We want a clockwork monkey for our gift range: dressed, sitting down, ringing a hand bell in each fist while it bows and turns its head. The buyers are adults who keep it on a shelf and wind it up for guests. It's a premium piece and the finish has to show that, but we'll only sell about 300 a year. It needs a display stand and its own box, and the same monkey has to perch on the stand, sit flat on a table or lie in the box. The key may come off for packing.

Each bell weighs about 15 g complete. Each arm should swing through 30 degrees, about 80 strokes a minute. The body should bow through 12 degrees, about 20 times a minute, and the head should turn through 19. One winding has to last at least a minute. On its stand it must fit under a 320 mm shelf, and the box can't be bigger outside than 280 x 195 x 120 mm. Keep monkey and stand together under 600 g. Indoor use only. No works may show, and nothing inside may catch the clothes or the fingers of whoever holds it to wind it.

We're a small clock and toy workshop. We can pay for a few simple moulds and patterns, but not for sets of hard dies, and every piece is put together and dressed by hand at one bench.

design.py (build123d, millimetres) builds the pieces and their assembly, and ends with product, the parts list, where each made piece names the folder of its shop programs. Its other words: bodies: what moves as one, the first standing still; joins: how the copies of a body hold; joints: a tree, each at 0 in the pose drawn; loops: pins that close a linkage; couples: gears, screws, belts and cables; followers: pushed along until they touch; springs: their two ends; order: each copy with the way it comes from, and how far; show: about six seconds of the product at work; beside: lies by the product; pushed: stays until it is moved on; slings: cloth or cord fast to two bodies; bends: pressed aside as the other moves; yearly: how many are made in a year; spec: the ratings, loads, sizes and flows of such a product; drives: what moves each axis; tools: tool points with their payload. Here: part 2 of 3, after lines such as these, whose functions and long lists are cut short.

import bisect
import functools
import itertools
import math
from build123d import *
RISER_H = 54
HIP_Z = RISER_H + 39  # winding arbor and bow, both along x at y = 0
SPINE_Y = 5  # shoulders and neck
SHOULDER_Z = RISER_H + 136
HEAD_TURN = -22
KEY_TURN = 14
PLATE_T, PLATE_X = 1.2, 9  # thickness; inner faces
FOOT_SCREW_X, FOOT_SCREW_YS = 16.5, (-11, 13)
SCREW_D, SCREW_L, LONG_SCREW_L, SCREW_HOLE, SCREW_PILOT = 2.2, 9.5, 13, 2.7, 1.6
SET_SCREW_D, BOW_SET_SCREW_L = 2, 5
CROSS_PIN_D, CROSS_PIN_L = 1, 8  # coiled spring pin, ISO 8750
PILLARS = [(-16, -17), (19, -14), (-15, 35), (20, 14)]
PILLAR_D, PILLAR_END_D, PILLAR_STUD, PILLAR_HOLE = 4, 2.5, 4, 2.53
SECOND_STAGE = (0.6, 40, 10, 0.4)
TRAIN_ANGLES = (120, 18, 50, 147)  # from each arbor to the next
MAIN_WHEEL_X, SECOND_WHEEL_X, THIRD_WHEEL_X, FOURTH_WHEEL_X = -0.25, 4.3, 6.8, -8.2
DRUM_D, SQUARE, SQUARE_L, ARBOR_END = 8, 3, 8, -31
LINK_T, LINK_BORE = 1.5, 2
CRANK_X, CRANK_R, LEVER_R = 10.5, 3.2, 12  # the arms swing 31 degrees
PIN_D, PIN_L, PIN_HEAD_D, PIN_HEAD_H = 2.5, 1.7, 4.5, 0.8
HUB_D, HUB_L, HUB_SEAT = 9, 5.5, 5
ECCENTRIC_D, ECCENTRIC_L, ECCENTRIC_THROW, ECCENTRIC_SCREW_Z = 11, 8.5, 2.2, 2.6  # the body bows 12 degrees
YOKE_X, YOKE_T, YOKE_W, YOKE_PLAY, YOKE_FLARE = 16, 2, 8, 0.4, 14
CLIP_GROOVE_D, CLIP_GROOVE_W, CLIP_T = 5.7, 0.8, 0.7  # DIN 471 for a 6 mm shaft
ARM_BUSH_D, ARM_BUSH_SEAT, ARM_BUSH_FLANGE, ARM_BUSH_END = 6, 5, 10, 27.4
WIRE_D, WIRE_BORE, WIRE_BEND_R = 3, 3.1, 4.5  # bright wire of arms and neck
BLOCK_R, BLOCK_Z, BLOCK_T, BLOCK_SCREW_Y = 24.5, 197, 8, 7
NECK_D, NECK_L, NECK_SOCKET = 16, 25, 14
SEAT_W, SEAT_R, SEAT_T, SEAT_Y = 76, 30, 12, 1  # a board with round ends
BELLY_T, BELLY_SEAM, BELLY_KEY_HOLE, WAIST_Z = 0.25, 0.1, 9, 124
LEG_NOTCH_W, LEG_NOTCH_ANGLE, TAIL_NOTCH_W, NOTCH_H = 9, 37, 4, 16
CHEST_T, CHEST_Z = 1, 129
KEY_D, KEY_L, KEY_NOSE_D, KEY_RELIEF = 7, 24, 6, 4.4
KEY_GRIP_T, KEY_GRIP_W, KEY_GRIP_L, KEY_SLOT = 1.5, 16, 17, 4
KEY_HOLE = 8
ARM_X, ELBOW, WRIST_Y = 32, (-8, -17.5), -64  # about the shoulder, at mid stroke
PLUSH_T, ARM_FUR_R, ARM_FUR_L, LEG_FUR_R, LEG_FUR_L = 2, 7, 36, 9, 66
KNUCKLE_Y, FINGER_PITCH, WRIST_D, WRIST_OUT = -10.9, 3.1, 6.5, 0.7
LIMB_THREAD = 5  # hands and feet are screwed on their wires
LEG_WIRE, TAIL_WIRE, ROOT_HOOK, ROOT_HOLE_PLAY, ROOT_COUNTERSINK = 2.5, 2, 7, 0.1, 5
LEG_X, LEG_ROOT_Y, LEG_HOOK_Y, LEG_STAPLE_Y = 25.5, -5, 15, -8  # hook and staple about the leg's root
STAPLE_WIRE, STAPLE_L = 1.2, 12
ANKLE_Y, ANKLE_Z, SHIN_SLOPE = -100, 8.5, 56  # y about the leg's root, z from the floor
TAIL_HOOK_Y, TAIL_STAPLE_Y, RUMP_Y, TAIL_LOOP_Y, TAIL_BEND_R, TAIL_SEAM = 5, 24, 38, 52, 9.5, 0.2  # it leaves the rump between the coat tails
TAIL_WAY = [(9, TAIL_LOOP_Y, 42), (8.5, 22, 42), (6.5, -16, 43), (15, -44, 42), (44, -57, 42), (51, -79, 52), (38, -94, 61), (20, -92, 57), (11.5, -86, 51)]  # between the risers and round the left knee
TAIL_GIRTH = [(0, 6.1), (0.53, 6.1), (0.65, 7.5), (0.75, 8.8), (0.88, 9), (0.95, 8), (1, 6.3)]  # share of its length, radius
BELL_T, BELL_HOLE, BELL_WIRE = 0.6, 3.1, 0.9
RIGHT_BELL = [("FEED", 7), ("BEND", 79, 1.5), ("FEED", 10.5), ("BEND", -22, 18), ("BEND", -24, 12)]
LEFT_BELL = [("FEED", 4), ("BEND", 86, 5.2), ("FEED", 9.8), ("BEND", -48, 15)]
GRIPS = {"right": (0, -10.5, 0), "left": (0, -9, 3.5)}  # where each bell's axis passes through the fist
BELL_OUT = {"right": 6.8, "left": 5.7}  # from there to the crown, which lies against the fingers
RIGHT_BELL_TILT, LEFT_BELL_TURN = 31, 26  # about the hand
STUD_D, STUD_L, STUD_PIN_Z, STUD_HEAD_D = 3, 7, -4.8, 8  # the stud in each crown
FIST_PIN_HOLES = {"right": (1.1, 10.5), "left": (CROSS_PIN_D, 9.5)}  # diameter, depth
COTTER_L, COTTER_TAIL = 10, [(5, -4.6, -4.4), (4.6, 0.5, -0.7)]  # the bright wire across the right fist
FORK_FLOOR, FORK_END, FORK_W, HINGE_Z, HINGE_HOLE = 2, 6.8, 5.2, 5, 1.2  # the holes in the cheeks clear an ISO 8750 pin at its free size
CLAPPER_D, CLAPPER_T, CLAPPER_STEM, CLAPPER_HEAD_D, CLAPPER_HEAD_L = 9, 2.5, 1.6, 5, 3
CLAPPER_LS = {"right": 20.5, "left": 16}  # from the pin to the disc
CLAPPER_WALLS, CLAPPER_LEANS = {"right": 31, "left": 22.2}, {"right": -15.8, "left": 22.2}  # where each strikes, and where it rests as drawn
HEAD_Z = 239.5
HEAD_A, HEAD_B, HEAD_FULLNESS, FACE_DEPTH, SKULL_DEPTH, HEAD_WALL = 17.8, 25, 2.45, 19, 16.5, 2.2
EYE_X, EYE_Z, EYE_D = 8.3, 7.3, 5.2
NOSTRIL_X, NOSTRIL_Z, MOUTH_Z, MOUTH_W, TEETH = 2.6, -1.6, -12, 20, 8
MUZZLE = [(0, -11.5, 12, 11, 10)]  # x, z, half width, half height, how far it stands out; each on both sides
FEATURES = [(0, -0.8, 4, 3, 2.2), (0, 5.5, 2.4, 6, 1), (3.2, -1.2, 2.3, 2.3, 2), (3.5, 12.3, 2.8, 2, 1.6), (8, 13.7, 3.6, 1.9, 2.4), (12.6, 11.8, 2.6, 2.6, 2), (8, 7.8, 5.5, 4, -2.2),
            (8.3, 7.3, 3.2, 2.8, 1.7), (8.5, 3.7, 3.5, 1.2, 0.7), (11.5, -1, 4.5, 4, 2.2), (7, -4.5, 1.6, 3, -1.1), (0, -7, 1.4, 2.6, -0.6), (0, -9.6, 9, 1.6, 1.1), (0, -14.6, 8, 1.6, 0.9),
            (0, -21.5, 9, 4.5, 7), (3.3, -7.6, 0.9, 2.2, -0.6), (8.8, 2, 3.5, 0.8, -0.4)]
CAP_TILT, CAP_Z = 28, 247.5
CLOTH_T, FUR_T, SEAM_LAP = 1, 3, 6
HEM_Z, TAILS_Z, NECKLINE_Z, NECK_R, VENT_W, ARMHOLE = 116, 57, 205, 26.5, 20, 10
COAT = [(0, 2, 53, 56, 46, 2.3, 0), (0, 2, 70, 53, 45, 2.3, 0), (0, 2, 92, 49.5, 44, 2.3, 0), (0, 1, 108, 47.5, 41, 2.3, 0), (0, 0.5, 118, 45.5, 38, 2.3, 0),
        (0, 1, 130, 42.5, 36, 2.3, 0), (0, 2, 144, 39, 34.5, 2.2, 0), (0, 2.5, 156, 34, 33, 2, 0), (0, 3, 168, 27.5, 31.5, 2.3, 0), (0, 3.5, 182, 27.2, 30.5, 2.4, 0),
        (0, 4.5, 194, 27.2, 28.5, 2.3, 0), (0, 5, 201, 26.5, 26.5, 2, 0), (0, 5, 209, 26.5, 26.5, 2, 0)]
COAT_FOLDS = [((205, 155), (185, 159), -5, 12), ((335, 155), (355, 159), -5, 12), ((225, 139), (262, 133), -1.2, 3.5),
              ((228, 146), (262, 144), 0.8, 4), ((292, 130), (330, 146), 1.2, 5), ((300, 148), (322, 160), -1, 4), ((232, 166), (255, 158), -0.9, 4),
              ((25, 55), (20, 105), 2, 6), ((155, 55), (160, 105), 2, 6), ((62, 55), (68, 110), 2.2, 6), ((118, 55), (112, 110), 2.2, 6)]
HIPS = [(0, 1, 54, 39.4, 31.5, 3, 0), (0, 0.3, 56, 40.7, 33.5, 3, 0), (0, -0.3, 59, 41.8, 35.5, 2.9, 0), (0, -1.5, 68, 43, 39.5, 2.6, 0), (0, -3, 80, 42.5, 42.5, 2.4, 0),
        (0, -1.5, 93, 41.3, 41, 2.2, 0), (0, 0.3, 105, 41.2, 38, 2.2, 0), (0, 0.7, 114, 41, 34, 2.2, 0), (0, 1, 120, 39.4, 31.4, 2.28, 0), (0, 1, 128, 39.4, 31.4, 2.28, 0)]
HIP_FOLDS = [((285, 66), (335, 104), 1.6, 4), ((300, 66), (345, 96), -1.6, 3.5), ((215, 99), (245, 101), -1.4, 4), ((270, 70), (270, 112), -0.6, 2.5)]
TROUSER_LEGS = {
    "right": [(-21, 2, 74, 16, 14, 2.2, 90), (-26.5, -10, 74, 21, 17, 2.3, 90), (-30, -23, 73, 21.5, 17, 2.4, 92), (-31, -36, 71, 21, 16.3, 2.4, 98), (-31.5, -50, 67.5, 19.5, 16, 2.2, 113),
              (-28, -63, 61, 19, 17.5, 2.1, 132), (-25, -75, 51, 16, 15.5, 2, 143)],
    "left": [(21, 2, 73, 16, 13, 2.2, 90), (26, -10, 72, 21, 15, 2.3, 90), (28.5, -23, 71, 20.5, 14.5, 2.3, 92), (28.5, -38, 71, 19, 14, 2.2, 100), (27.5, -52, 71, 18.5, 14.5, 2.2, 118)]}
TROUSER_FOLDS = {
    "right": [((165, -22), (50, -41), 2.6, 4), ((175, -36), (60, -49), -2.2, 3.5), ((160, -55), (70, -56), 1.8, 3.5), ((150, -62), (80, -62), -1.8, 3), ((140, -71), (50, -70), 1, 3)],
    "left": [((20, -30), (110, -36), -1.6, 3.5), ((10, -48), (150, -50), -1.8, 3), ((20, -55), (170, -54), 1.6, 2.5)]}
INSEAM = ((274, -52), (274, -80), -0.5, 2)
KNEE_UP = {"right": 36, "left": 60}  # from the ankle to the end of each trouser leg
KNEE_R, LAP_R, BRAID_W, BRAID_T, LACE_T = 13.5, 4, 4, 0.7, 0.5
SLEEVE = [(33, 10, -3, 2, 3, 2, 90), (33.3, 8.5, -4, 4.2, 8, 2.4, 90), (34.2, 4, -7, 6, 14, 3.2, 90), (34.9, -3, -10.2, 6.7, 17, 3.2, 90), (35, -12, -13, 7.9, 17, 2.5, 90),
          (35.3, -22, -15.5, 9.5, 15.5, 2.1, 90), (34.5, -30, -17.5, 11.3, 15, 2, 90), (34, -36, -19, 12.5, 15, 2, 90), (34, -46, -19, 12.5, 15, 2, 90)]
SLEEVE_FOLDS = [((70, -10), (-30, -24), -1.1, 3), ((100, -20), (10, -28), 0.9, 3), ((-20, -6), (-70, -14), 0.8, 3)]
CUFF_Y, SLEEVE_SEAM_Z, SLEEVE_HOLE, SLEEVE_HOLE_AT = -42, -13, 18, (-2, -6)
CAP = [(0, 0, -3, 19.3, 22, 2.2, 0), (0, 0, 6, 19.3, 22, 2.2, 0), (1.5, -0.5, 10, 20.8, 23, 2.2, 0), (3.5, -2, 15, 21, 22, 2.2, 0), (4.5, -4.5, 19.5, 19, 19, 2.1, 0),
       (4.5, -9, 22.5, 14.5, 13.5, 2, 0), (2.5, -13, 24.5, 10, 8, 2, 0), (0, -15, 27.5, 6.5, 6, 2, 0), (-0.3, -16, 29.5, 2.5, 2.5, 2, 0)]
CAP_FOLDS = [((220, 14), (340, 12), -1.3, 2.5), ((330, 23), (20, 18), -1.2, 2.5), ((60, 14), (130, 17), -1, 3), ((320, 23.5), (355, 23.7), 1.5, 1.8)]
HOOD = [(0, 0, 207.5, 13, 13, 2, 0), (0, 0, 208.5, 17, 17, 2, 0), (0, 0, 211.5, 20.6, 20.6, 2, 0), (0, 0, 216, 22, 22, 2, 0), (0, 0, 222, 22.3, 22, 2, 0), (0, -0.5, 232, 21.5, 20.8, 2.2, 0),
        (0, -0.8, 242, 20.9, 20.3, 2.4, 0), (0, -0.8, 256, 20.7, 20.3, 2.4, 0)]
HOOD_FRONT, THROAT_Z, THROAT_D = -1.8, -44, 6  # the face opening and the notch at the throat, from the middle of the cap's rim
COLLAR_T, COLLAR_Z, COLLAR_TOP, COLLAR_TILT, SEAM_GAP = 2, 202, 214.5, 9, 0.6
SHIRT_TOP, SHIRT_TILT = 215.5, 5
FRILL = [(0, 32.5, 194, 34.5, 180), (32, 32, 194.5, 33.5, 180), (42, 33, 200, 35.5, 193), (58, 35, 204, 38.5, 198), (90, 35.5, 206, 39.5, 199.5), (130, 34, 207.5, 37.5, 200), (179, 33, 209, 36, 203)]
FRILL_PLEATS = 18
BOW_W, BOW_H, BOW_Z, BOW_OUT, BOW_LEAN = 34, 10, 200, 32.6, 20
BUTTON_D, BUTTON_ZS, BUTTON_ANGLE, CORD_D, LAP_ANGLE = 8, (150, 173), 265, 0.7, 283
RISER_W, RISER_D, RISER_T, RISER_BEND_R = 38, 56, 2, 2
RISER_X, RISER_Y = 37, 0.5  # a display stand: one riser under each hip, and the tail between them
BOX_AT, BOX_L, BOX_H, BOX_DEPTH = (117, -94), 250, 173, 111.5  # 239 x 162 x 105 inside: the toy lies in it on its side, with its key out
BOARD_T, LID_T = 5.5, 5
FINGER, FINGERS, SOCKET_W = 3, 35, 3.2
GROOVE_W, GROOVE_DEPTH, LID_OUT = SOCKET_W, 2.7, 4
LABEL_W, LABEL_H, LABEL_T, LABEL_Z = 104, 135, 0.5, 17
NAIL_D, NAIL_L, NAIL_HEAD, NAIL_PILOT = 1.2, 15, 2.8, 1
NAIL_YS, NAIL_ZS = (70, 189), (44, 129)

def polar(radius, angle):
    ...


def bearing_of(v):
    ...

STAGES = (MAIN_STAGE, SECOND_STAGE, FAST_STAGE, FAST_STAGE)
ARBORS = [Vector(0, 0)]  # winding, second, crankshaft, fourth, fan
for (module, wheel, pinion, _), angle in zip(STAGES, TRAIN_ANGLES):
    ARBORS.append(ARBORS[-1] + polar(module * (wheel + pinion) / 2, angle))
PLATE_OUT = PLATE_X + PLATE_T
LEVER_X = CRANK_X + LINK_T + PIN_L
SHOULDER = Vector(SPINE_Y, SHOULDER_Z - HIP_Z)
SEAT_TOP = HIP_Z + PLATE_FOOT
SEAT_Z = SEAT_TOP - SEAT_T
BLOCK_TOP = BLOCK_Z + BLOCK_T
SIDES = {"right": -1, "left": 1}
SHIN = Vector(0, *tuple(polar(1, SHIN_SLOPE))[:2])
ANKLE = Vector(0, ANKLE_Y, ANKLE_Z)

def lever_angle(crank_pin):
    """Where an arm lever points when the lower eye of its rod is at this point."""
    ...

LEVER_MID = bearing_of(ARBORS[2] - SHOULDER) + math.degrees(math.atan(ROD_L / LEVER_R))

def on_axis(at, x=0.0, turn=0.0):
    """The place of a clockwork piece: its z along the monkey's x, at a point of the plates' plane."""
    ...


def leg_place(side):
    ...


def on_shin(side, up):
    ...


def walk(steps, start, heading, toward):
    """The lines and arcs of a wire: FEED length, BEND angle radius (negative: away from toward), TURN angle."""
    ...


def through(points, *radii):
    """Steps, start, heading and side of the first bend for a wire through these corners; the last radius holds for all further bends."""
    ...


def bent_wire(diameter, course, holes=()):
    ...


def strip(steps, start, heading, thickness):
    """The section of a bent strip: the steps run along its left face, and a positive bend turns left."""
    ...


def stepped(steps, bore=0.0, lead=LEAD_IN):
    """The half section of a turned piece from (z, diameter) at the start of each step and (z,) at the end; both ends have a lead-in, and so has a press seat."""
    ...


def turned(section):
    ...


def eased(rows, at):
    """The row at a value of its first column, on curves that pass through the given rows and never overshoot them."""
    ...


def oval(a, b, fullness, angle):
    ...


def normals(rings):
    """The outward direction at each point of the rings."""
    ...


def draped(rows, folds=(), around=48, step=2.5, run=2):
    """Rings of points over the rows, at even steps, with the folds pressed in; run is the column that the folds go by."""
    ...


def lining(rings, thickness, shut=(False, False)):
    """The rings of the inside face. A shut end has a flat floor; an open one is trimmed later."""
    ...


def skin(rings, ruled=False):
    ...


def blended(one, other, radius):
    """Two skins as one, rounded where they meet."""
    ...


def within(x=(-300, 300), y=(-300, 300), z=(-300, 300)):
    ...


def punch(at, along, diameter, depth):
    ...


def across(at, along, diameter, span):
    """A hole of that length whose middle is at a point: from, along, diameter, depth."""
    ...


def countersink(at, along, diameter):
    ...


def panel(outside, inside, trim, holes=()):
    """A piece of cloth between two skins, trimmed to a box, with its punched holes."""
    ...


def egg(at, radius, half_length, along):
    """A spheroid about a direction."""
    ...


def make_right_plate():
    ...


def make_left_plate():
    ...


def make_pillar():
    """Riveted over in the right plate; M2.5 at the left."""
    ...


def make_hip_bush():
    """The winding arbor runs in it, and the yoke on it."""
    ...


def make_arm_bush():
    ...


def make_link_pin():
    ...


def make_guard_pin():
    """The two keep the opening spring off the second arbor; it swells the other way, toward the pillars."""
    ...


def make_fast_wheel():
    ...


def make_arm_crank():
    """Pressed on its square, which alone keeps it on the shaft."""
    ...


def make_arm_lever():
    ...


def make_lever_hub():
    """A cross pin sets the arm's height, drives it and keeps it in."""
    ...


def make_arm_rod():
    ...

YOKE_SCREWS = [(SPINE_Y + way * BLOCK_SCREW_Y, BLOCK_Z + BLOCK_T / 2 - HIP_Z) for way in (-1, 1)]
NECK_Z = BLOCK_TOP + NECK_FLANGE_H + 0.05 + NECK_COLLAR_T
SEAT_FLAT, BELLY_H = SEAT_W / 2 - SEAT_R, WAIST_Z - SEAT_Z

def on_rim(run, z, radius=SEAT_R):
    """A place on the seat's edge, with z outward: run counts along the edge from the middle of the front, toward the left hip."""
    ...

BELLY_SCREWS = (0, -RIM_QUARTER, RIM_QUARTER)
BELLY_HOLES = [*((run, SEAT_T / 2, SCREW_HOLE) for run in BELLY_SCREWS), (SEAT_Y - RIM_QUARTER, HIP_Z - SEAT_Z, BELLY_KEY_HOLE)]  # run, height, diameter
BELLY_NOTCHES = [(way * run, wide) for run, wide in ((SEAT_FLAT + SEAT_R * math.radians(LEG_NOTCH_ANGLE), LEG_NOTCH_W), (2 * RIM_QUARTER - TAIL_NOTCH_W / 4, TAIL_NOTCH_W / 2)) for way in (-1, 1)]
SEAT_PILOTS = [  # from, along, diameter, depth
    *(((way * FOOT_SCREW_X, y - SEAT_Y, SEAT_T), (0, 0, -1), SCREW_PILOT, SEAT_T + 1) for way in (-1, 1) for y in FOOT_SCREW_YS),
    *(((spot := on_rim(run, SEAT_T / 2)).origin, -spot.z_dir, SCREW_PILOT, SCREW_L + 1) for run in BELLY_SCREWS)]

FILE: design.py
ROOT_HOLES = [(at + Vector(0, -SEAT_Y, SEAT_T), (0, 0, -1), wire + ROOT_HOLE_PLAY, SEAT_T + 1)
              for at, wire in (*(((leg_place(side) * Pos(0, LEG_HOOK_Y, 0)).position, LEG_WIRE) for side in SIDES), (Vector(0, TAIL_HOOK_Y, 0), TAIL_WIRE))]


def make_seat():
    """Flat underneath. The wires of legs and tail lie on top, each with its hook glued in a hole, and a staple over it."""
    with BuildPart() as seat:
        with BuildSketch():
            SlotOverall(SEAT_W, 2 * SEAT_R)
        extrude(amount=SEAT_T)
        for hole in SEAT_PILOTS + ROOT_HOLES:
            add(punch(*hole), mode=Mode.SUBTRACT)
        for at, along, *_ in ROOT_HOLES:
            add(countersink(at, along, ROOT_COUNTERSINK), mode=Mode.SUBTRACT)
    return seat.part


def make_belly_shell():
    """A tinplate drum round the movement, its cranks and its eccentric, seamed at the back. The breeches hang from it, and the hand grips it to wind."""
    back = ("FEED", SEAT_FLAT - BELLY_SEAM / 2)
    band = strip([back, ("BEND", 180, SEAT_R), ("FEED", 2 * SEAT_FLAT), ("BEND", 180, SEAT_R), back], (-BELLY_SEAM / 2, SEAT_R), 180, BELLY_T)
    with BuildPart() as shell:
        extrude(band, BELLY_H, dir=(0, 0, 1))
        for run, z, diameter in BELLY_HOLES:
            with Locations(on_rim(run, z)):
                Cylinder(diameter / 2, 3, mode=Mode.SUBTRACT)
        for run, wide in BELLY_NOTCHES:
            with Locations(on_rim(run, 0)):
                Box(wide, 2 * NOTCH_H, 3, mode=Mode.SUBTRACT)
    return shell.part


# ================================================================ key
KEY_PIPE = [(SQUARE / 2, 0), (KEY_D / 2 - 0.4, 0), (KEY_D / 2, 0.4), (KEY_D / 2, KEY_L - 5), (KEY_NOSE_D / 2, KEY_L), (SQUARE / 2, KEY_L)]
KEY_SQUARE, KEY_SLOT_W, KEY_RELIEF_L = SQUARE + 0.1, KEY_GRIP_T + 0.1, KEY_L - SQUARE_L - 0.5


def make_key_pipe():
    with BuildPart() as pipe:
        add(turned(KEY_PIPE))
        add(turned([(0, KEY_L), (0, KEY_L - KEY_RELIEF_L - 0.3 * KEY_RELIEF), (KEY_RELIEF / 2, KEY_L - KEY_RELIEF_L), (KEY_RELIEF / 2, KEY_L)]), mode=Mode.SUBTRACT)
        Box(KEY_SQUARE, KEY_SQUARE, KEY_L, mode=Mode.SUBTRACT)  # slides on the 3 mm square of the winding arbor
        with Locations((0, 0, KEY_L)):
            Box(2 * KEY_D, KEY_SLOT_W, 2 * KEY_SLOT, mode=Mode.SUBTRACT)
    return pipe.part


def make_key_grip():
    """Two lobes on a neck; the tang lies in the pipe's slot."""
    half = KEY_GRIP_W / 2
    with BuildPart() as grip:
        with BuildSketch():
            with BuildLine():
                Polyline((0, -KEY_SLOT), (KEY_NOSE_D / 2, -KEY_SLOT), (KEY_NOSE_D / 2, 1), (2, 3), (2, 4.5))
                ThreePointArc((2, 4.5), (half - 1.8, 6.5), (half, 11))
                ThreePointArc((half, 11), (half - 1, 15), (half - 3.5, KEY_GRIP_L))
                ThreePointArc((half - 3.5, KEY_GRIP_L), (2.8, KEY_GRIP_L - 0.4), (1.8, KEY_GRIP_L - 1.6))
                RadiusArc((1.8, KEY_GRIP_L - 1.6), (0, KEY_GRIP_L - 2.6), 2.1)
                mirror(about=Plane.YZ)
            make_face()
        extrude(amount=KEY_GRIP_T, dir=(0, 0, 1))
    return grip.part


# ================================================================ limbs
def arm_course(side):
    x = SIDES[side] * ARM_X
    return through([(SIDES[side] * (LEVER_X - HUB_L), 0, 0), (x, 0, 0), (x, *ELBOW), (x, WRIST_Y + WRIST_OUT - LIMB_THREAD, ELBOW[1])], WIRE_BEND_R)


def arm_pin_hole(side):
    return across((SIDES[side] * (LEVER_X - HUB_L / 2), 0, 0), Vector(0, 1, 0).rotate(Axis.X, LEVER_MID), CROSS_PIN_D, WIRE_D + 0.4)


def make_right_arm_wire():
    """M3 at the wrist."""
    return bent_wire(WIRE_D, arm_course("right"), [arm_pin_hole("right")])


def make_left_arm_wire():
    return bent_wire(WIRE_D, arm_course("left"), [arm_pin_hole("left")])


THIGH_Z, RUMP_Z = SEAT_TOP + LEG_WIRE / 2, SEAT_TOP + TAIL_WIRE / 2
LEG_COURSE = through([(0, LEG_HOOK_Y, SEAT_TOP - ROOT_HOOK), (0, LEG_HOOK_Y, THIGH_Z), ANKLE + SHIN * ((THIGH_Z - ANKLE_Z) / SHIN.Z), ANKLE - SHIN * LIMB_THREAD], LEG_WIRE + 0.5, WIRE_BEND_R)


def make_leg_wire():
    """M2.5 at the ankle."""
    return bent_wire(LEG_WIRE, LEG_COURSE)


def plush_tube(radius, length):
    """A flat strip of plush, wrapped round the padding and sewn along +x."""
    with BuildPart() as fur:
        with BuildSketch():
            Circle(radius)
            Circle(radius - PLUSH_T, mode=Mode.SUBTRACT)
            Rectangle(2 * radius, SEAM_GAP, align=(Align.MIN, Align.CENTER), mode=Mode.SUBTRACT)
        extrude(amount=length)
    return fur.part


def padding(radius, length, wire):
    """A roll of wadding, pushed on the wire"""
    with BuildPart() as roll:
        with BuildSketch():
            Circle(radius - PLUSH_T)
            Circle(wire / 2, mode=Mode.SUBTRACT)
        extrude(amount=length)
    return roll.part


def make_arm_fur():
    return plush_tube(ARM_FUR_R, ARM_FUR_L)


def make_leg_fur():
    return plush_tube(LEG_FUR_R, LEG_FUR_L)


def make_arm_padding():
    return padding(ARM_FUR_R, ARM_FUR_L, WIRE_D)


def make_leg_padding():
    return padding(LEG_FUR_R, LEG_FUR_L, LEG_WIRE)


TAIL_CORNERS = [(0, TAIL_LOOP_Y, RUMP_Z), *TAIL_WAY]
TAIL_COURSE = through([(0, TAIL_HOOK_Y, SEAT_TOP - ROOT_HOOK), (0, TAIL_HOOK_Y, RUMP_Z), *TAIL_CORNERS], TAIL_WIRE + 0.5, TAIL_BEND_R)
TAIL_STUB = within(y=(0, RUMP_Y), z=(SEAT_Z, 300))  # what the skins run on into the rump


def make_tail_wire():
    return bent_wire(TAIL_WIRE, TAIL_COURSE)


def tail_marks(less):
    """Along the tail, from the rump to the tip: middle, way, the side of the seam, and the radius so far under the outside."""
    line, marks, side = Wire(walk(*through([(0, RUMP_Y - 6, RUMP_Z), *TAIL_CORNERS], TAIL_BEND_R))), [], Vector(0, 0, 1)
    for share in (k / 72 for k in range(73)):
        way = line % share
        side = (side - way * side.dot(way)).normalized()
        marks.append((line @ share, way, side, eased(TAIL_GIRTH, share)[0] - less))
    return marks


@functools.cache
def tail_skin(less):
    """The tail's outside, or the face so far under it."""
    tip, way, side, radius = (marks := tail_marks(less))[-1]
    marks += [(tip + way * radius * math.sin(a), way, side, radius * math.cos(a)) for a in (0.45, 0.9, 1.3)]
    return skin([[at + (side * math.cos(a) + way.cross(side) * math.sin(a)) * radius for a in (math.pi * (1 + j / 6) for j in range(12))] for at, way, side, radius in marks], ruled=less > 0)


def make_tail_padding():
    """Wadding, wound on the wire"""
    with BuildPart() as roll:
        add(tail_skin(PLUSH_T))
        for room in (TAIL_STUB, make_tail_wire()):
            add(room, mode=Mode.SUBTRACT)
    return roll.part


def tail_plush(y):
    """A strip of plush, wrapped round the padded wire and sewn along its underside."""
    seam = [Wire.make_polygon([at + side * (radius + out) + way.cross(side) * w * TAIL_SEAM / 2 for out, w in ((1, 1), (1, -1), (-PLUSH_T - 1, -1), (-PLUSH_T - 1, 1))], close=True)
            for at, way, side, radius in tail_marks(0)]
    with BuildPart() as fur:
        add(panel(tail_skin(0), tail_skin(PLUSH_T), within(y=y)))
        for room in (TAIL_STUB, Solid.make_loft(seam, ruled=True)):
            add(room, mode=Mode.SUBTRACT)
    return fur.part


def make_tail_fur():
    return tail_plush((-300, RUMP_Y))


def make_tail_root_fur():
    """Over the tight bend behind the rump"""
    return tail_plush((RUMP_Y, 300))


def hand_body():
    """A closed fist, the same for both sides: the wrist is at the origin and it points along -y."""
    with BuildPart() as hand:
        add(egg((0, -5.7, 0), 4.6, 6, (0, 1, 0)))
        add(punch((0, WRIST_OUT, 0), (0, -1, 0), WRIST_D, 5))
        add(egg((0, -7.5, 0), 4.4, 6.4, (0, 0.25, 1)))
        for k in (-1.5, -0.5, 0.5, 1.5):
            add(egg((0, KNUCKLE_Y + 0.5 * abs(k), k * FINGER_PITCH), 5.1 - 0.3 * abs(k), 2.3, (0, 0, 1)))
        add(egg((0, -7.5, 5.4), 2.3, 5.2, (0, -1, 0.3)))
    return hand.part


def crown(side):
    """The bell's place in its hand: z is the bell's axis, and y runs along its two pins."""
    turn = Rot(180 - RIGHT_BELL_TILT, 0, 0) * Rot(0, 0, 90) if side == "right" else Rot(-90, 0, 0) * Rot(0, -90 - LEFT_BELL_TURN, 0)
    return Pos(GRIPS[side]) * turn * Pos(0, 0, BELL_OUT[side])


HAND_THREAD = ((0, WRIST_OUT, 0), (0, -1, 0), WIRE_D, LIMB_THREAD + 0.8)  # M3


def hand_holes(side):
    """For the bell's stud, and for the pin across it."""
    place = crown(side)
    pin = (place * Pos(0, 0, STUD_PIN_Z)).position - place.y_axis.direction * (CROSS_PIN_L / 2 + 1)
    return [((place * Pos(0, 0, 0.5)).position, -place.z_axis.direction, BELL_HOLE, STUD_L + 0.7), (pin, place.y_axis.direction, *FIST_PIN_HOLES[side])]


def hand(side):
    """One casting, drilled for its own bell."""
    with BuildPart() as piece:
        add(hand_body())
        for hole in (HAND_THREAD, *hand_holes(side)):
            add(punch(*hole), mode=Mode.SUBTRACT)
    return piece.part


def make_right_hand():
    return hand("right")


def make_left_hand():
    return hand("left")


INSTEP = [(0, 7.5, -0.5, 2.5, 4, 2.2, 90), (0, 5.5, -0.5, 5.5, 9, 2.4, 90), (0, 0, -0.5, 7, 13, 2.6, 90), (0, -5, -0.5, 7.3, 13, 2.6, 90), (0, -10, -0.5, 7.4, 9.6, 2.8, 90),
          (0, -15, -0.5, 6.8, 6.6, 3, 90), (0, -19, -0.5, 4.5, 3.5, 2.5, 90)]
TOES = [(5.1, -9, 8, 13), (1.8, -9, 5, 16), (-1.7, -9, 2, 16.5), (-5, -8, 0, 14.5), (3.5, -3, 44, 13.5)]  # root x, y, angle, length; the last is the great toe
TOE_NAIL_R, TOE_NAIL_BACK, TOE_NAIL_Z = 1.3, 2.2, 3.9
FOOT_THREAD = (Vector(0, 0, ANKLE_Z), -SHIN, LEG_WIRE, LIMB_THREAD + 0.7)  # M2.5


def foot_body(side):
    """Flat underneath, with a face square to the shin."""
    with BuildPart() as foot:
        add(skin(draped(INSTEP, around=24, step=2)))
        for x, y, angle, length in TOES:
            rows = [(0, -length * f, -0.5, a, b, 2.6, 90) for f, a, b in ((0, 1.7, 7.5), (0.35, 2.2, 7.6), (0.62, 2.35, 6.6), (0.85, 2.25, 5.4), (0.96, 1.7, 4.2), (1, 0.8, 2.4))]
            add(Pos(x, y) * Rot(0, 0, angle) * skin(draped(rows, around=16, step=1.5)))
            add(Pos(x, y) * Rot(0, 0, angle) * egg((0, TOE_NAIL_BACK - length, TOE_NAIL_Z), TOE_NAIL_R, 1.7, (0, 1, 0.45)))
        add(within(z=(0, 20)), mode=Mode.INTERSECT)
        add(punch((0, 0, ANKLE_Z), SHIN, 30, 10), mode=Mode.SUBTRACT)
    return foot.part if side == "right" else mirror(foot.part, Plane.YZ)


def foot(side):
    with BuildPart() as piece:
        add(foot_body(side))
        add(punch(*FOOT_THREAD), mode=Mode.SUBTRACT)
    return piece.part


def make_right_foot():
    return foot("right")


def make_left_foot():
    return foot("left")


# ================================================================ bells: crown at the origin, mouth toward +z
def bell(steps):
    wall = strip(steps, (0, BELL_T), 0, BELL_T)
    with BuildPart() as piece:
        revolve(Plane.XZ * wall, Axis.Z)
        Hole(BELL_HOLE / 2)
    return piece.part


def make_right_bell():
    return bell(RIGHT_BELL)


def make_left_bell():
    return bell(LEFT_BELL)


BELL_STUD = stepped([(-STUD_L, STUD_D), (BELL_T, STUD_HEAD_D), (FORK_END,)])
STUD_HOLES = [across((0, 0, STUD_PIN_Z), (0, 1, 0), CROSS_PIN_D, STUD_D + 0.4), across((0, 0, HINGE_Z), (0, 1, 0), HINGE_HOLE, STUD_HEAD_D + 0.4)]
CLAPPER_HOLE = across((0, 0, 0), (0, 1, 0), CROSS_PIN_D, CLAPPER_HEAD_D + 0.4)
RIGHT_BELL_WIRE = through([(0, COTTER_L / 2, STUD_PIN_Z), (0, -COTTER_L / 2 - 1, STUD_PIN_Z), *COTTER_TAIL], BELL_WIRE + 0.2)


def make_bell_stud():
    """Soldered in the crown and pinned in the fist. The clapper's pin turns in the two cheeks of its fork"""
    with BuildPart() as stud:
        add(turned(BELL_STUD))
        with Locations((0, 0, FORK_END)):
            Box(2 * STUD_HEAD_D, FORK_W, 2 * (FORK_END - FORK_FLOOR), mode=Mode.SUBTRACT)
        for hole in STUD_HOLES:
            add(punch(*hole), mode=Mode.SUBTRACT)
    return stud.part


def make_right_bell_wire():
    """The cotter through fist and stud; its tail lies across the fingers, down to the crown."""
    return bent_wire(BELL_WIRE, RIGHT_BELL_WIRE)


def clapper_section(side):
    """Head, stem and disc; the pin is at the origin."""
    return stepped([(-CLAPPER_HEAD_L / 2, CLAPPER_HEAD_D), (CLAPPER_HEAD_L / 2, CLAPPER_STEM), (CLAPPER_LS[side], CLAPPER_D), (CLAPPER_LS[side] + CLAPPER_T,)], lead=0.4)


def clapper(side):
    with BuildPart() as piece:
        add(turned(clapper_section(side)))
        add(punch(*CLAPPER_HOLE), mode=Mode.SUBTRACT)
    return piece.part


def make_right_clapper():
    return clapper("right")


def make_left_clapper():
    return clapper("left")


# ================================================================ head: the parting is the xy plane, y is up, and each half rises along +z
def relief(x, y, depth, swellings, less=0.0):
    """How high a half of the head stands over a point of the parting; it leans in from there by 3 degrees."""
    out = min((abs(x / (HEAD_A - less)) ** HEAD_FULLNESS + abs(y / (HEAD_B - less)) ** HEAD_FULLNESS) ** (1 / HEAD_FULLNESS), 1)
    round_off = lambda r: (1.012 - r**2.5) ** 0.4 - 0.012**0.4
    swell = sum(h * math.exp(-(((x - way * u) / a) ** 2) - ((y - v) / b) ** 2) for u, v, a, b, h in swellings for way in ((1, -1) if u else (1,)))
    return round_off(out) / round_off(0) * (depth - less + swell)


def spaced(curve, count):
    """Values from -1 to 1 that lie at even steps along a curve."""
    fine = [-math.cos(math.pi * k / 200) for k in range(201)]
    run = [0, *itertools.accumulate(math.dist(a, b) for a, b in itertools.pairwise(map(curve, fine)))]
    spots = [(min(bisect.bisect(run, s := run[-1] * k / count), 200), s) for k in range(count + 1)]
    return [fine[i - 1] + (fine[i] - fine[i - 1]) * (s - run[i - 1]) / (run[i] - run[i - 1]) for i, s in spots]


def head_half(depth, swellings, less=0.0, count=20):
    """The outside, or the room so far under it, lofted from the chin to the crown."""
    top, sections = HEAD_B - less - 0.05, []
    for y in (top * v for v in spaced(lambda v: (top * v, relief(0, top * v, depth, swellings[:1], less)), count)):
        half = (HEAD_A - less) * (1 - abs(y / (HEAD_B - less)) ** HEAD_FULLNESS) ** (1 / HEAD_FULLNESS)
        across = [half * u for u in spaced(lambda u: (half * u, relief(half * u, y, depth, swellings[:1], less)), count)]
        brow = Edge.make_spline([(x, y, relief(x, y, depth, swellings, less) * (0 < k < count)) for k, x in enumerate(across)], parameters=list(range(count + 1)))
        sections.append(Wire([brow, Edge.make_line(brow @ 1, brow @ 0)]))
    return Solid.make_loft(sections)


def face_height(x, y):
    return relief(x, y, FACE_DEPTH, MUZZLE + FEATURES)


EYE_SEAT = face_height(EYE_X, EYE_Z) - 1.3


@functools.cache
def face_outside():
    """Eyes, nostrils, lips and teeth, all open along z."""
    with BuildPart() as face:
        add(head_half(FACE_DEPTH, MUZZLE + FEATURES, count=48))
        for way in (-1, 1):
            add(Solid.make_cone(EYE_D / 2 + 0.05, EYE_D / 2 + 0.3, 6, Plane((way * EYE_X, EYE_Z, EYE_SEAT))), mode=Mode.SUBTRACT)
            add(Solid.make_cone(0.8, 1.8, 4, Plane((way * NOSTRIL_X, NOSTRIL_Z, face_height(NOSTRIL_X, NOSTRIL_Z) - 1.3))), mode=Mode.SUBTRACT)
        mouth = [(MOUTH_W * (k / 10 - 0.5), 1.35 - 1.1 * (k / 5 - 1) ** 2) for k in range(11)]
        lips = lambda x, half, floor: Wire.make_polygon([(x, MOUTH_Z + 0.008 * x * x + way * (half + 0.08 * up), floor + up) for way, up in ((-1, 0), (1, 0), (1, 7), (-1, 7))], close=True)
        add(Solid.make_loft([lips(x, half, face_height(x, MOUTH_Z) - 1.3 * half + 1.2 * (abs(x) > 0.49 * MOUTH_W)) for x, half in mouth]), mode=Mode.SUBTRACT)
        for x in (2 * (k - (TEETH - 1) / 2) for k in range(TEETH)):
            add(Solid.make_cone(0.85, 0.65, 2.4, Plane((x, MOUTH_Z + 0.008 * x * x, face_height(x, MOUTH_Z) - 2.8))))
    return face.part


def head_room(front):
    """The hollow of a half, with its half of the seat for the neck plug"""
    with BuildPart() as room:
        add(head_half(FACE_DEPTH - 0.6, MUZZLE, HEAD_WALL) if front else head_half(SKULL_DEPTH, [], HEAD_WALL))
        add(punch((0, -HEAD_B - 2, 0), (0, 1, 0), NECK_D + 0.1, 14))
    return room.part


def skull_outside():
    return head_half(SKULL_DEPTH, [])


def make_face_mask():
    with BuildPart() as face:
        add(face_outside())
        add(head_room(True), mode=Mode.SUBTRACT)
    return face.part


def make_skull():
    with BuildPart() as skull:
        add(skull_outside())
        add(head_room(False), mode=Mode.SUBTRACT)
    return skull.part


def dome(diameter, rim, height):
    with BuildPart() as piece:
        with BuildSketch(Plane.XZ):
            with BuildLine():
                Polyline((0, height), (0, 0), (diameter / 2, 0), (diameter / 2, rim))
                TangentArc((0, height), (diameter / 2, rim), tangent=(1, 0))
            make_face()
        revolve(axis=Axis.Z)
    return piece.part


def make_eye():
    with BuildPart() as eye:
        add(dome(EYE_D, 0.9, 2.2))
        with Locations((0, 0, 2.2)):
            Hole(0.9, 0.6)  # pupil
    return eye.part


# ================================================================ clothes
@functools.cache
def coat_rings(panel_name=None):
    """The coat's outside. The back lies a thickness higher, over fronts and tails, and the edge of the right front rises over the left."""
    rings = draped(COAT, COAT_FOLDS, around=72, step=3)
    rise = {"back": lambda p: 1, "right front": lambda p: min(max((p.X + 10) / 5, 0), 1) * (p.Y < 0)}.get(panel_name, lambda p: 0)
    return [[p + Vector(n.X, n.Y) * CLOTH_T * rise(p) for p, n in zip(ring, out)] for ring, out in zip(rings, normals(rings))]


def skins(rings, thickness, shut=(False, False)):
    return skin(rings), skin(lining(rings, thickness, shut))


COAT_TRIMS = {  # x, y and z of each panel, with the laps of its seams
    "right front": ((-300, SEAM_LAP), (-300, SPINE_Y + SEAM_LAP / 2), (HEM_Z, COLLAR_Z)), "left front": ((0, 300), (-300, SPINE_Y + SEAM_LAP / 2), (HEM_Z, NECKLINE_Z)),
    "back": ((-300, 300), (SPINE_Y - SEAM_LAP / 2, 300), (HEM_Z, COLLAR_Z)),
    "right tail": ((-300, -VENT_W / 2), (SPINE_Y + SEAM_LAP / 2, 300), (TAILS_Z, HEM_Z + SEAM_LAP)), "left tail": ((VENT_W / 2, 300), (SPINE_Y + SEAM_LAP / 2, 300), (TAILS_Z, HEM_Z + SEAM_LAP))}


@functools.cache
def coat_skins(name):
    return skins(coat_rings(name), CLOTH_T)


def armholes(name, diameter=ARMHOLE):
    """Of a panel or a shell: those on its own side."""
    return [((way * (NECK_R + 3), SPINE_Y, SHOULDER_Z), (-way, 0, 0), diameter, 8) for side, way in SIDES.items() if name in (f"{side} front", "back", "shell")]


def coat_panel(name):
    return panel(*coat_skins(name), within(*COAT_TRIMS[name]), armholes(name))


def make_coat_right_front():
    return coat_panel("right front")


def make_coat_left_front():
    return coat_panel("left front")


def make_coat_back():
    return coat_panel("back")


def make_right_coat_tail():
    return coat_panel("right tail")


def make_left_coat_tail():
    return coat_panel("left tail")


SHELL_ARMHOLES = armholes("shell", ARM_BUSH_D + 0.2)


@functools.cache
def shell_skins():
    return skin(lining(coat_rings(), CLOTH_T)), skin(lining(coat_rings(), CLOTH_T + CHEST_T))


def body_shell(y):
    return panel(*shell_skins(), within(y=y, z=(CHEST_Z, NECKLINE_Z)), SHELL_ARMHOLES)


def make_chest_shell():
    return body_shell((-300, SPINE_Y))


def make_back_shell():
    return body_shell((SPINE_Y, 300))


def on_coat(angle, z, off=0.0):
    """A point so far off the front of the coat, and the outward direction there."""
    name, j = "right front" if angle < LAP_ANGLE else "left front", round((angle - 40) / 5) % 72
    rings = coat_rings(name)
    point = Vector(*eased([(ring[j].Z, *ring[j]) for ring in rings], z))
    out = min(zip(rings, coat_normals(name)), key=lambda pair: abs(pair[0][j].Z - z))[1][j]
    return point + out * off, out


@functools.cache
def coat_normals(name):
    return normals(coat_rings(name))

@functools.cache
def breeches_skins(side):
    """The whole hips and one leg, which is gathered in at the knee."""
    knee = lambda up, radius: (*on_shin(side, KNEE_UP[side] + up).position, radius, radius, 2, 90 + SHIN_SLOPE)
    hips = skins(draped(HIPS, HIP_FOLDS, around=60), CLOTH_T, (True, False))
    leg = skins(draped([*TROUSER_LEGS[side], knee(8, KNEE_R), knee(2.5, KNEE_R), knee(0, KNEE_R - 1.5)], [*TROUSER_FOLDS[side], INSEAM], around=40, step=1.8, run=1), CLOTH_T, (False, True))
    return blended(hips[0], leg[0], LAP_R), blended(hips[1], leg[1], LAP_R + CLOTH_T)


def breeches_holes(side):
    place = on_shin(side, KNEE_UP[side] - 1)
    key = [((-45, 0, HIP_Z), (1, 0, 0), KEY_HOLE, 8)] * (side == "right")
    return [(place.position, place.z_axis.direction, 2 * LEG_FUR_R, 4), ((0, RUMP_Y + 1, RUMP_Z), (0, -1, 0), TAIL_WIRE + 0.5, 4), *key]


def breeches(side):
    return panel(*breeches_skins(side), within(x=(0, 300) if side == "left" else (-300, 0), z=(0, WAIST_Z)), breeches_holes(side))


def make_right_breeches():
    return breeches("right")


def make_left_breeches():
    return breeches("left")


@functools.cache
def sleeve_skins(side):
    both = skins(draped(SLEEVE, SLEEVE_FOLDS, around=36, step=2, run=1), CLOTH_T, (True, False))
    return both if side == "left" else [s.mirror(Plane.YZ) for s in both]


def sleeve_holes(side):
    """The armhole, which notches both pieces."""
    return [((SIDES[side] * (NECK_R - 1), *SLEEVE_HOLE_AT), (SIDES[side], 0, 0), SLEEVE_HOLE, 8)]


def sleeve(side):
    """The top sleeve, sewn to the coat at the armhole and to the under sleeve, which is tacked to the forearm; the cloth gives as the arm swings."""
    return panel(*sleeve_skins(side), within(y=(CUFF_Y, 300), z=(SLEEVE_SEAM_Z, 300)), sleeve_holes(side))


def under_sleeve(side):
    return panel(*sleeve_skins(side), within(y=(CUFF_Y, 300), z=(-300, SLEEVE_SEAM_Z)), sleeve_holes(side))


def make_right_sleeve():
    return sleeve("right")


def make_left_sleeve():
    return sleeve("left")


def make_right_under_sleeve():
    return under_sleeve("right")


def make_left_under_sleeve():
    return under_sleeve("left")


def cap_skins():
    return skins(draped(CAP, CAP_FOLDS, around=40, step=1.6), CLOTH_T, (False, True))


def make_cap():
    return panel(*cap_skins(), within(z=(0, 300)))


CAP_PLACE = Pos(0, -1, CAP_Z) * Rot(-CAP_TILT, 0, 0)
HOOD_HOLES = [((CAP_PLACE.inverse() * Pos(0, 0, NECK_Z - 1)).position, Vector(0, 0, 1).rotate(Axis.X, CAP_TILT), NECK_D - 0.5, 7), ((0, HOOD_FRONT, THROAT_Z), (0, 0, 1), THROAT_D, 12)]


def hood_skins():
    """In the cap's frame, so that the cap's rim and the face opening are square cuts."""
    rings = [[(CAP_PLACE.inverse() * Pos(p)).position for p in ring] for ring in draped(HOOD, around=24, step=3)]
    return skins(rings, FUR_T, (True, False))


def make_neck_fur():
    """Its two ends part under the chin."""
    return panel(*hood_skins(), within(y=(HOOD_FRONT, 300), z=(-300, 0)), HOOD_HOLES)


def stand_collar(radius, thickness, bottom, top, tilt):
    """A band whose ends meet on +x; its top falls toward -x."""
    with BuildPart() as band:
        with Locations((0, 0, bottom)):
            Cylinder(radius + thickness, 30, align=(Align.CENTER, Align.CENTER, Align.MIN))
        Hole(radius, 400)
        split(bisect_by=Plane((0, 0, top), z_dir=Vector(0, 0, 1).rotate(Axis.Y, -tilt)), keep=Keep.BOTTOM)
        add(within(x=(0, 300), y=(-SEAM_GAP / 2, SEAM_GAP / 2)), mode=Mode.SUBTRACT)
    return band.part


COLLAR = (NECK_R, COLLAR_T, COLLAR_Z, COLLAR_TOP, -COLLAR_TILT)
SHIRT_COLLAR = (BLOCK_R - CLOTH_T, CLOTH_T, BLOCK_TOP, SHIRT_TOP, SHIRT_TILT)


def make_coat_collar():
    return stand_collar(*COLLAR)


def make_shirt_collar():
    return stand_collar(*SHIRT_COLLAR)


# ================================================================ trimmings
def ring_of(a, b, fullness, z, tilt=0.0):
    points = [oval(a, b, fullness, 15 * j + 5) for j in range(24)]
    return [p + Vector(0, 0, z + p.Y * math.tan(math.radians(tilt))) for p in points]


def braid(a, b, fullness=2, tilt=0.0):
    """A band round an oval, with a cord along each edge."""
    outside = [(0, BRAID_T), (0.9, BRAID_T), (1.2, BRAID_T - 0.3), (BRAID_W - 1.2, BRAID_T - 0.3), (BRAID_W - 0.9, BRAID_T), (BRAID_W, BRAID_T)]
    wires = lambda rows: [Wire([Edge.make_spline(ring_of(a + out, b + out, fullness, z, tilt), periodic=True, parameters=list(range(25)))]) for z, out in rows]
    with BuildPart() as band:
        add(Solid.make_loft(wires(outside), ruled=True))
        add(Solid.make_loft(wires([(-1, 0), (BRAID_W + 1, 0)]), ruled=True), mode=Mode.SUBTRACT)
    return band.part


def make_cap_braid():
    return braid(*CAP[0][3:6])


def make_collar_braid():
    return braid(NECK_R + COLLAR_T, NECK_R + COLLAR_T, tilt=COLLAR_TILT)


def make_cuff_braid():
    return braid(*SLEEVE[-1][3:5])


def make_knee_braid():
    return braid(KNEE_R, KNEE_R)


def lace_edging(a, b, width, flare, repeats, rows):
    """A flared band below z = 0, pierced in rows of (depth, diameter); the last row scallops its edge."""
    cone = lambda out: Solid.make_loft([Wire.make_ellipse(a + out + f, b + out + f, Plane.XY.offset(z)) for z, f in ((0, 0), (-width, flare))], ruled=True)
    holes = []
    for k, (depth, diameter) in enumerate(rows):
        for angle in (360 * (j + 0.5 * k + 0.2) / repeats for j in range(repeats)):
            at = oval(a, b, 2, angle)
            out = Vector(at.X / a**2, at.Y / b**2).normalized()
            holes.append(punch(at - out - Vector(0, 0, depth), out, diameter, flare + 3))
    with BuildPart() as lace:
        add(cone(LACE_T))
        add(cone(0), mode=Mode.SUBTRACT)
        add(holes, mode=Mode.SUBTRACT)
    return lace.part


def make_cuff_lace():
    return lace_edging(*SLEEVE[-1][3:5], 5, 1, 20, [(2.4, 1.8), (5, 2.4)])


def make_knee_lace():
    return lace_edging(KNEE_R, KNEE_R, 9, 1.2, 20, [(2, 2.4), (4.6, 2), (9.2, 3)])


FRILL_TOP = COLLAR_TOP - 2 - BRAID_W


def frill_point(angle, down, off=0.0):
    """A point of the lace collar: the angle counts from the front, and down runs from 0 at the neck to 1 at the edge."""
    r1, z1, r2, z2 = eased(FRILL, abs(angle))
    r0 = NECK_R + COLLAR_T
    z0 = FRILL_TOP - 0.5 - r0 * math.cos(math.radians(angle)) * math.tan(math.radians(COLLAR_TILT))
    curve = lambda t: Vector(*((1 - t) * (1 - 2 * t) * a + 4 * t * (1 - t) * b + t * (2 * t - 1) * c for a, b, c in ((r0, r1, r2), (z0, z1, z2))))
    along = (curve(down + 0.01) - curve(down - 0.01)).normalized()
    p = curve(down) + Vector(-along.Y, along.X) * (off + 0.9 * down**2 * (1 - math.cos(math.radians(FRILL_PLEATS * angle))))
    return polar(p.X, angle - 90) + Vector(0, 0, p.Y)


def make_lace_collar():
    """Gathered lace over the shoulders, which hangs down the chest as a frill."""
    sections, holes = [], []
    for angle in (178 * k / 54 for k in range(55)):
        under, over = (Edge.make_spline([frill_point(angle, t / 4, off) for t in range(5)], parameters=list(range(5))) for off in (0, LACE_T))
        sections.append(Wire([under, Edge.make_line(under @ 1, over @ 1), over, Edge.make_line(over @ 0, under @ 0)]))
    for k, angle in enumerate(range(3, 174, 5)):
        rows = 6 if abs(angle) < 36 else 3
        for down in ((j + 0.6 + 0.5 * (k % 2)) / (rows + 0.6) for j in range(rows)):
            at = frill_point(angle, down)
            out = (frill_point(angle, down + 0.02) - at).cross(frill_point(angle + 0.5, down) - at).normalized()
            holes.append(punch(at - out * 1.2, out, 2.3 if (k + round(down * 7)) % 3 else 1.5, 2.8))
    with BuildPart() as lace:
        add(Solid.make_loft(sections, ruled=True))
        add(holes, mode=Mode.SUBTRACT)
        mirror(about=Plane.YZ)
    return lace.part


def make_bow():
    """Two pleated loops and a knot, curved to the neck; it faces +y and its length runs along z."""
    half = BOW_W / 2
    rows = [(0, -((half * f) ** 2) / 66, half * f, BOW_H / 2 * wide, thick, 2.4, 0) for f, wide, thick in ((0.05, 0.35, 1), (0.3, 0.7, 1.4), (0.7, 1, 1.6), (0.92, 0.85, 1.3), (1, 0.5, 0.6))]
    loop = skin(draped(rows, [((65, 3), (60, half), -0.7, 0.8), ((115, 3), (120, half), -0.7, 0.8), ((90, 3), (90, half), 0.5, 0.8)], around=32, step=1.6))
    with BuildPart() as bow:
        add(loop)
        mirror(about=Plane.XY)
        add(egg((0, 0.6, 0), 2.3, 3.6, (1, 0, 0.01)))
    return bow.part


def make_button():
    return dome(BUTTON_D, 0.6, 2.2)


def cord(points):
    with BuildPart() as piece:
        line = Edge.make_spline(points)
        with BuildSketch(Plane(line @ 0, z_dir=line % 0)):
            Circle(CORD_D / 2)
        sweep(path=line)
    return piece.part


def make_hem_cord():
    return cord([on_coat(angle, HEM_Z + 2.5, CORD_D / 2 - 0.05)[0] for angle in range(190, 355, 10)])


def make_front_cord():
    return cord([on_coat(275, z, CORD_D / 2 - 0.05)[0] for z in range(HEM_Z + 4, 179, 3)])


# ================================================================ riser and box
def make_riser():
    """A bridge: a top on a front and a back wall."""
    with BuildPart() as riser:
        Box(RISER_W, RISER_D, RISER_H, align=(Align.CENTER, Align.CENTER, Align.MIN))
        Box(RISER_W, RISER_D - 2 * RISER_T, RISER_H - RISER_T, align=(Align.CENTER, Align.CENTER, Align.MIN), mode=Mode.SUBTRACT)
        for radius, z in ((RISER_BEND_R + RISER_T, RISER_H), (RISER_BEND_R, RISER_H - RISER_T)):
            fillet(riser.edges().filter_by(Axis.X).filter_by_position(Axis.Z, z - 0.1, z + 0.1), radius)
    return riser.part


def make_stand_plate():
    """It lies between the walls of both risers and holds them together."""
    with BuildPart() as base:
        Box(2 * RISER_X + RISER_W, RISER_D - 2 * RISER_T, RISER_T, align=(Align.CENTER, Align.CENTER, Align.MIN))
    return base.part


# Width, length along the grain, and the fingers that are cut away at both ends. The back stands higher and stops the lid.
BOARDS = {"side": (BOX_DEPTH, BOX_L, range(1, FINGERS, 2)), "front": (FINGER * FINGERS, BOX_H, range(0, FINGERS, 2)), "back": (BOX_DEPTH, BOX_H, [*range(0, FINGERS, 2), *range(FINGERS, FINGERS + 3)])}
GROOVE_X = FINGER * FINGERS + 0.3


def finger_board(name):
    width, length, sockets = BOARDS[name]
    with BuildPart() as board:
        with BuildSketch():
            Rectangle(width, length, align=Align.MIN)
            with Locations(*(((k + 0.5) * FINGER, y) for k in sockets for y in (0, length))):
                Rectangle(SOCKET_W, 2 * BOARD_T, mode=Mode.SUBTRACT)
        extrude(amount=BOARD_T)
        if name == "side":
            with Locations((GROOVE_X, 0, BOARD_T - GROOVE_DEPTH)):
                Box(GROOVE_W, length, GROOVE_DEPTH, align=Align.MIN, mode=Mode.SUBTRACT)
    return board.part


def make_box_side():
    return finger_board("side")


def make_box_front():
    return finger_board("front")


def make_box_back():
    return finger_board("back")


NAILS = [*((z, y) for y in NAIL_YS for z in (BOARD_T / 2, BOX_H - BOARD_T / 2)), *((z, y) for z in NAIL_ZS for y in (BOARD_T / 2, BOX_L - BOARD_T / 2))]


def make_box_bottom():
    with BuildPart() as bottom:
        Box(BOX_H, BOX_L, LID_T, align=Align.MIN)
        with Locations(*NAILS):
            Hole(NAIL_PILOT / 2)
    return bottom.part


LID_W, LID_L, LID_TONGUE, LID_REBATE = BOX_H - 2 * (BOARD_T - GROOVE_DEPTH) - 1, BOX_L - BOARD_T, GROOVE_W - 0.5, GROOVE_DEPTH + 0.5


def make_box_lid():
    with BuildPart() as lid:
        Box(LID_W, LID_L, LID_T, align=Align.MIN)
        with Locations((0, 0, LID_TONGUE), (LID_W - LID_REBATE, 0, LID_TONGUE)):
            Box(LID_REBATE, LID_L, LID_T, align=Align.MIN, mode=Mode.SUBTRACT)
    return lid.part


def make_label():
    with BuildPart() as label:
        Box(LABEL_W, LABEL_H, LABEL_T, align=Align.MIN)
    return label.part


# ================================================================ standard parts
def tapping_screw(length):
    with BuildPart() as screw:
        add(turned([(0, -length), (0.2, -length), (SCREW_D / 2, 1.8 - length), (SCREW_D / 2, 0), (2.1, 0), (2.1, 1.1), (1.4, 1.8), (0, 1.8)]))
        with Locations((0, 0, 1.8)):
            Box(2.2, 0.5, 2, mode=Mode.SUBTRACT)
            Box(0.5, 2.2, 2, mode=Mode.SUBTRACT)
    return screw.part


def make_screw():
    return tapping_screw(SCREW_L)


def make_long_screw():
    return tapping_screw(LONG_SCREW_L)


def make_bow_set_screw():
    with BuildPart() as screw:
        add(turned([(0, -BOW_SET_SCREW_L), (0.75, -BOW_SET_SCREW_L), (SET_SCREW_D / 2, 0.25 - BOW_SET_SCREW_L), (SET_SCREW_D / 2, 0), (0, 0)]))
        with BuildSketch():
            RegularPolygon(0.45, 6, major_radius=False)
        extrude(amount=-1.2, mode=Mode.SUBTRACT)
    return screw.part


def make_cross_pin():
    return turned(stepped([(-CROSS_PIN_L / 2, CROSS_PIN_D), (CROSS_PIN_L / 2,)], CROSS_PIN_D / 2, 0.1))


def make_staple():
    """The middle of its bow is at the origin."""
    radius = (LEG_WIRE + STAPLE_WIRE) / 2
    leg = ("FEED", STAPLE_L - radius - STAPLE_WIRE / 2)
    return bent_wire(STAPLE_WIRE, ([leg, ("BEND", 180, radius), leg], (radius, 0, -leg[1]), (0, 0, 1), (-1, 0, 0)))


def make_circlip():
    with BuildPart() as clip:
        with BuildSketch():
            with Locations((0, 0.25)):
                Circle(CLIP_GROOVE_D / 2 + 1.05)
            with Locations((-1.5, -4.2), (1.5, -4.2)):
                Circle(1.35)
                Circle(0.6, mode=Mode.SUBTRACT)
            Circle(CLIP_GROOVE_D / 2, mode=Mode.SUBTRACT)
            Rectangle(0.6, 8, align=(Align.CENTER, Align.MAX), mode=Mode.SUBTRACT)
        extrude(amount=CLIP_T)
    return clip.part


def make_nut():
    with BuildPart() as nut:
        with BuildSketch():
            RegularPolygon(2.5, 6, major_radius=False)
            Circle(PILLAR_END_D / 2, mode=Mode.SUBTRACT)
        extrude(amount=2)
    return nut.part


def make_nail():
    return turned([(0, -NAIL_L), (NAIL_D / 2, 1.5 - NAIL_L), (NAIL_D / 2, 0), (NAIL_HEAD / 2, 0), (NAIL_HEAD / 2, 0.4), (0, 0.4)])


# ================================================================ places
PINION_TURNS = [angle + 180 + 180 / stage[2] for stage, angle in zip(STAGES, TRAIN_ANGLES)]
MAIN_PLACE = on_axis(ARBORS[0], MAIN_WHEEL_X, TRAIN_ANGLES[0])
ARBOR_PLACE = on_axis(ARBORS[0], 0, KEY_TURN)
KEY_PLACE = ARBOR_PLACE * Pos(0, 0, ARBOR_END + SQUARE_L) * Rot(180, 0, 0)
ECCENTRIC_AT = ARBORS[1] + polar(ECCENTRIC_THROW, TRAIN_ANGLES[0])
ECCENTRIC_PLACE = on_axis(ECCENTRIC_AT, CRANK_X, TRAIN_ANGLES[0])
CRANK_TURN = PINION_TURNS[1] - 4 * 360 / SECOND_STAGE[2]
CRANK_TURNS = {"right": CRANK_TURN, "left": CRANK_TURN + 180}
CRANK_PINS = {side: ARBORS[2] + polar(CRANK_R, turn) for side, turn in CRANK_TURNS.items()}
LEVER_TURNS = {side: lever_angle(pin) for side, pin in CRANK_PINS.items()}
LEVER_PINS = {side: SHOULDER + polar(LEVER_R, turn) for side, turn in LEVER_TURNS.items()}
ROD_X = CRANK_X + LINK_T + PIN_L / 2
SPINE, SEAT = Pos(0, SPINE_Y, 0), Pos(0, SEAT_Y, SEAT_Z)
HEAD = SPINE * Rot(0, 0, HEAD_TURN)
FACE_PLACE = HEAD * Pos(0, 0, HEAD_Z) * Rot(90, 0, 0)
BOX = Pos(*BOX_AT, 0)
FLIP, ALONG_X, ALONG_Y = Rot(180, 0, 0), Rot(0, 90, 0), Rot(90, 0, 0)


def outward(side, at, x, turn=0.0):
    """As on_axis, with z pointing away from the middle."""
    return on_axis(at, SIDES[side] * x, turn) * (FLIP if side == "right" else Pos())


def arm_place(side):
    return Pos(0, SPINE_Y, SHOULDER_Z) * Rot(LEVER_TURNS[side] - LEVER_MID, 0, 0)


def hand_place(side):
    return arm_place(side) * Pos(SIDES[side] * ARM_X, WRIST_Y, ELBOW[1])


def cuff_place(side, back):
    return arm_place(side) * Pos(SIDES[side] * SLEEVE[-1][0], CUFF_Y + back, SLEEVE[-1][2]) * Rot(-90, 0, 0)


def forearm_place(side):
    return hand_place(side) * Pos(0, WRIST_OUT, 0) * Rot(-90, 0, 0) * Rot(0, 0, 90)


def bell_place(side):
    return hand_place(side) * crown(side)


def clapper_place(side):
    """The clapper swings about its y."""
    return bell_place(side) * Pos(0, 0, HINGE_Z) * Rot(0, CLAPPER_LEANS[side], 0)


def lever_place(side):
    return outward(side, SHOULDER, LEVER_X, LEVER_TURNS[side])


def foot_place(side):
    return leg_place(side) * Pos(0, ANKLE_Y, 0)


def at(place):
    return [round(v, 4) for v in place.position]


def rod_place(side):
    return on_axis(CRANK_PINS[side], SIDES[side] * ROD_X, bearing_of(LEVER_PINS[side] - CRANK_PINS[side]))


if __name__ == "__main__":
    pillar, nut, screw, nail, pin, hip_bush, arm_bush = make_pillar(), make_nut(), make_screw(), make_nail(), make_link_pin(), make_hip_bush(), make_arm_bush()
    fast_wheel, crank, lever, rod, leg_wire, leg_fur = make_fast_wheel(), make_arm_crank(), make_arm_lever(), make_arm_rod(), make_leg_wire(), make_leg_fur()
    arm_fur, arm_padding, leg_padding, eye, button, box_side = make_arm_fur(), make_arm_padding(), make_leg_padding(), make_eye(), make_button(), make_box_side()
    hub, cross_pin, long_screw, circlip, guard_pin, stud, staple = make_lever_hub(), make_cross_pin(), make_long_screw(), make_circlip(), make_guard_pin(), make_bell_stud(), make_staple()
    cuff_braid, cuff_lace, knee_braid, riser = make_cuff_braid(), make_cuff_lace(), make_knee_braid(), make_riser()
    assembly = Compound(children=[
        SEAT * make_seat(),  # Seat-1
        SEAT * make_belly_shell(),  # Belly shell-1
        on_axis(ARBORS[0]) * make_right_plate(),  # Right plate-1
        on_axis(ARBORS[0]) * make_left_plate(),  # Left plate-1
        *[on_axis(Vector(p)) * pillar for p in PILLARS],  # Pillar
        *[on_axis(Vector(p), PLATE_OUT) * nut for p in PILLARS],  # Nut
        *[outward(side, ARBORS[0], 0) * hip_bush for side in SIDES],  # Hip bush
        *[Pos(way * FOOT_SCREW_X, y, SEAT_TOP + PLATE_T) * screw for way in (-1, 1) for y in FOOT_SCREW_YS],  # Screw
        *[SEAT * on_rim(run, SEAT_T / 2, SEAT_R + BELLY_T).location * screw for run in BELLY_SCREWS],  # Screw
        *[outward(side, Vector(p), YOKE_X + YOKE_T) * long_screw for side in SIDES for p in YOKE_SCREWS],  # Long screw
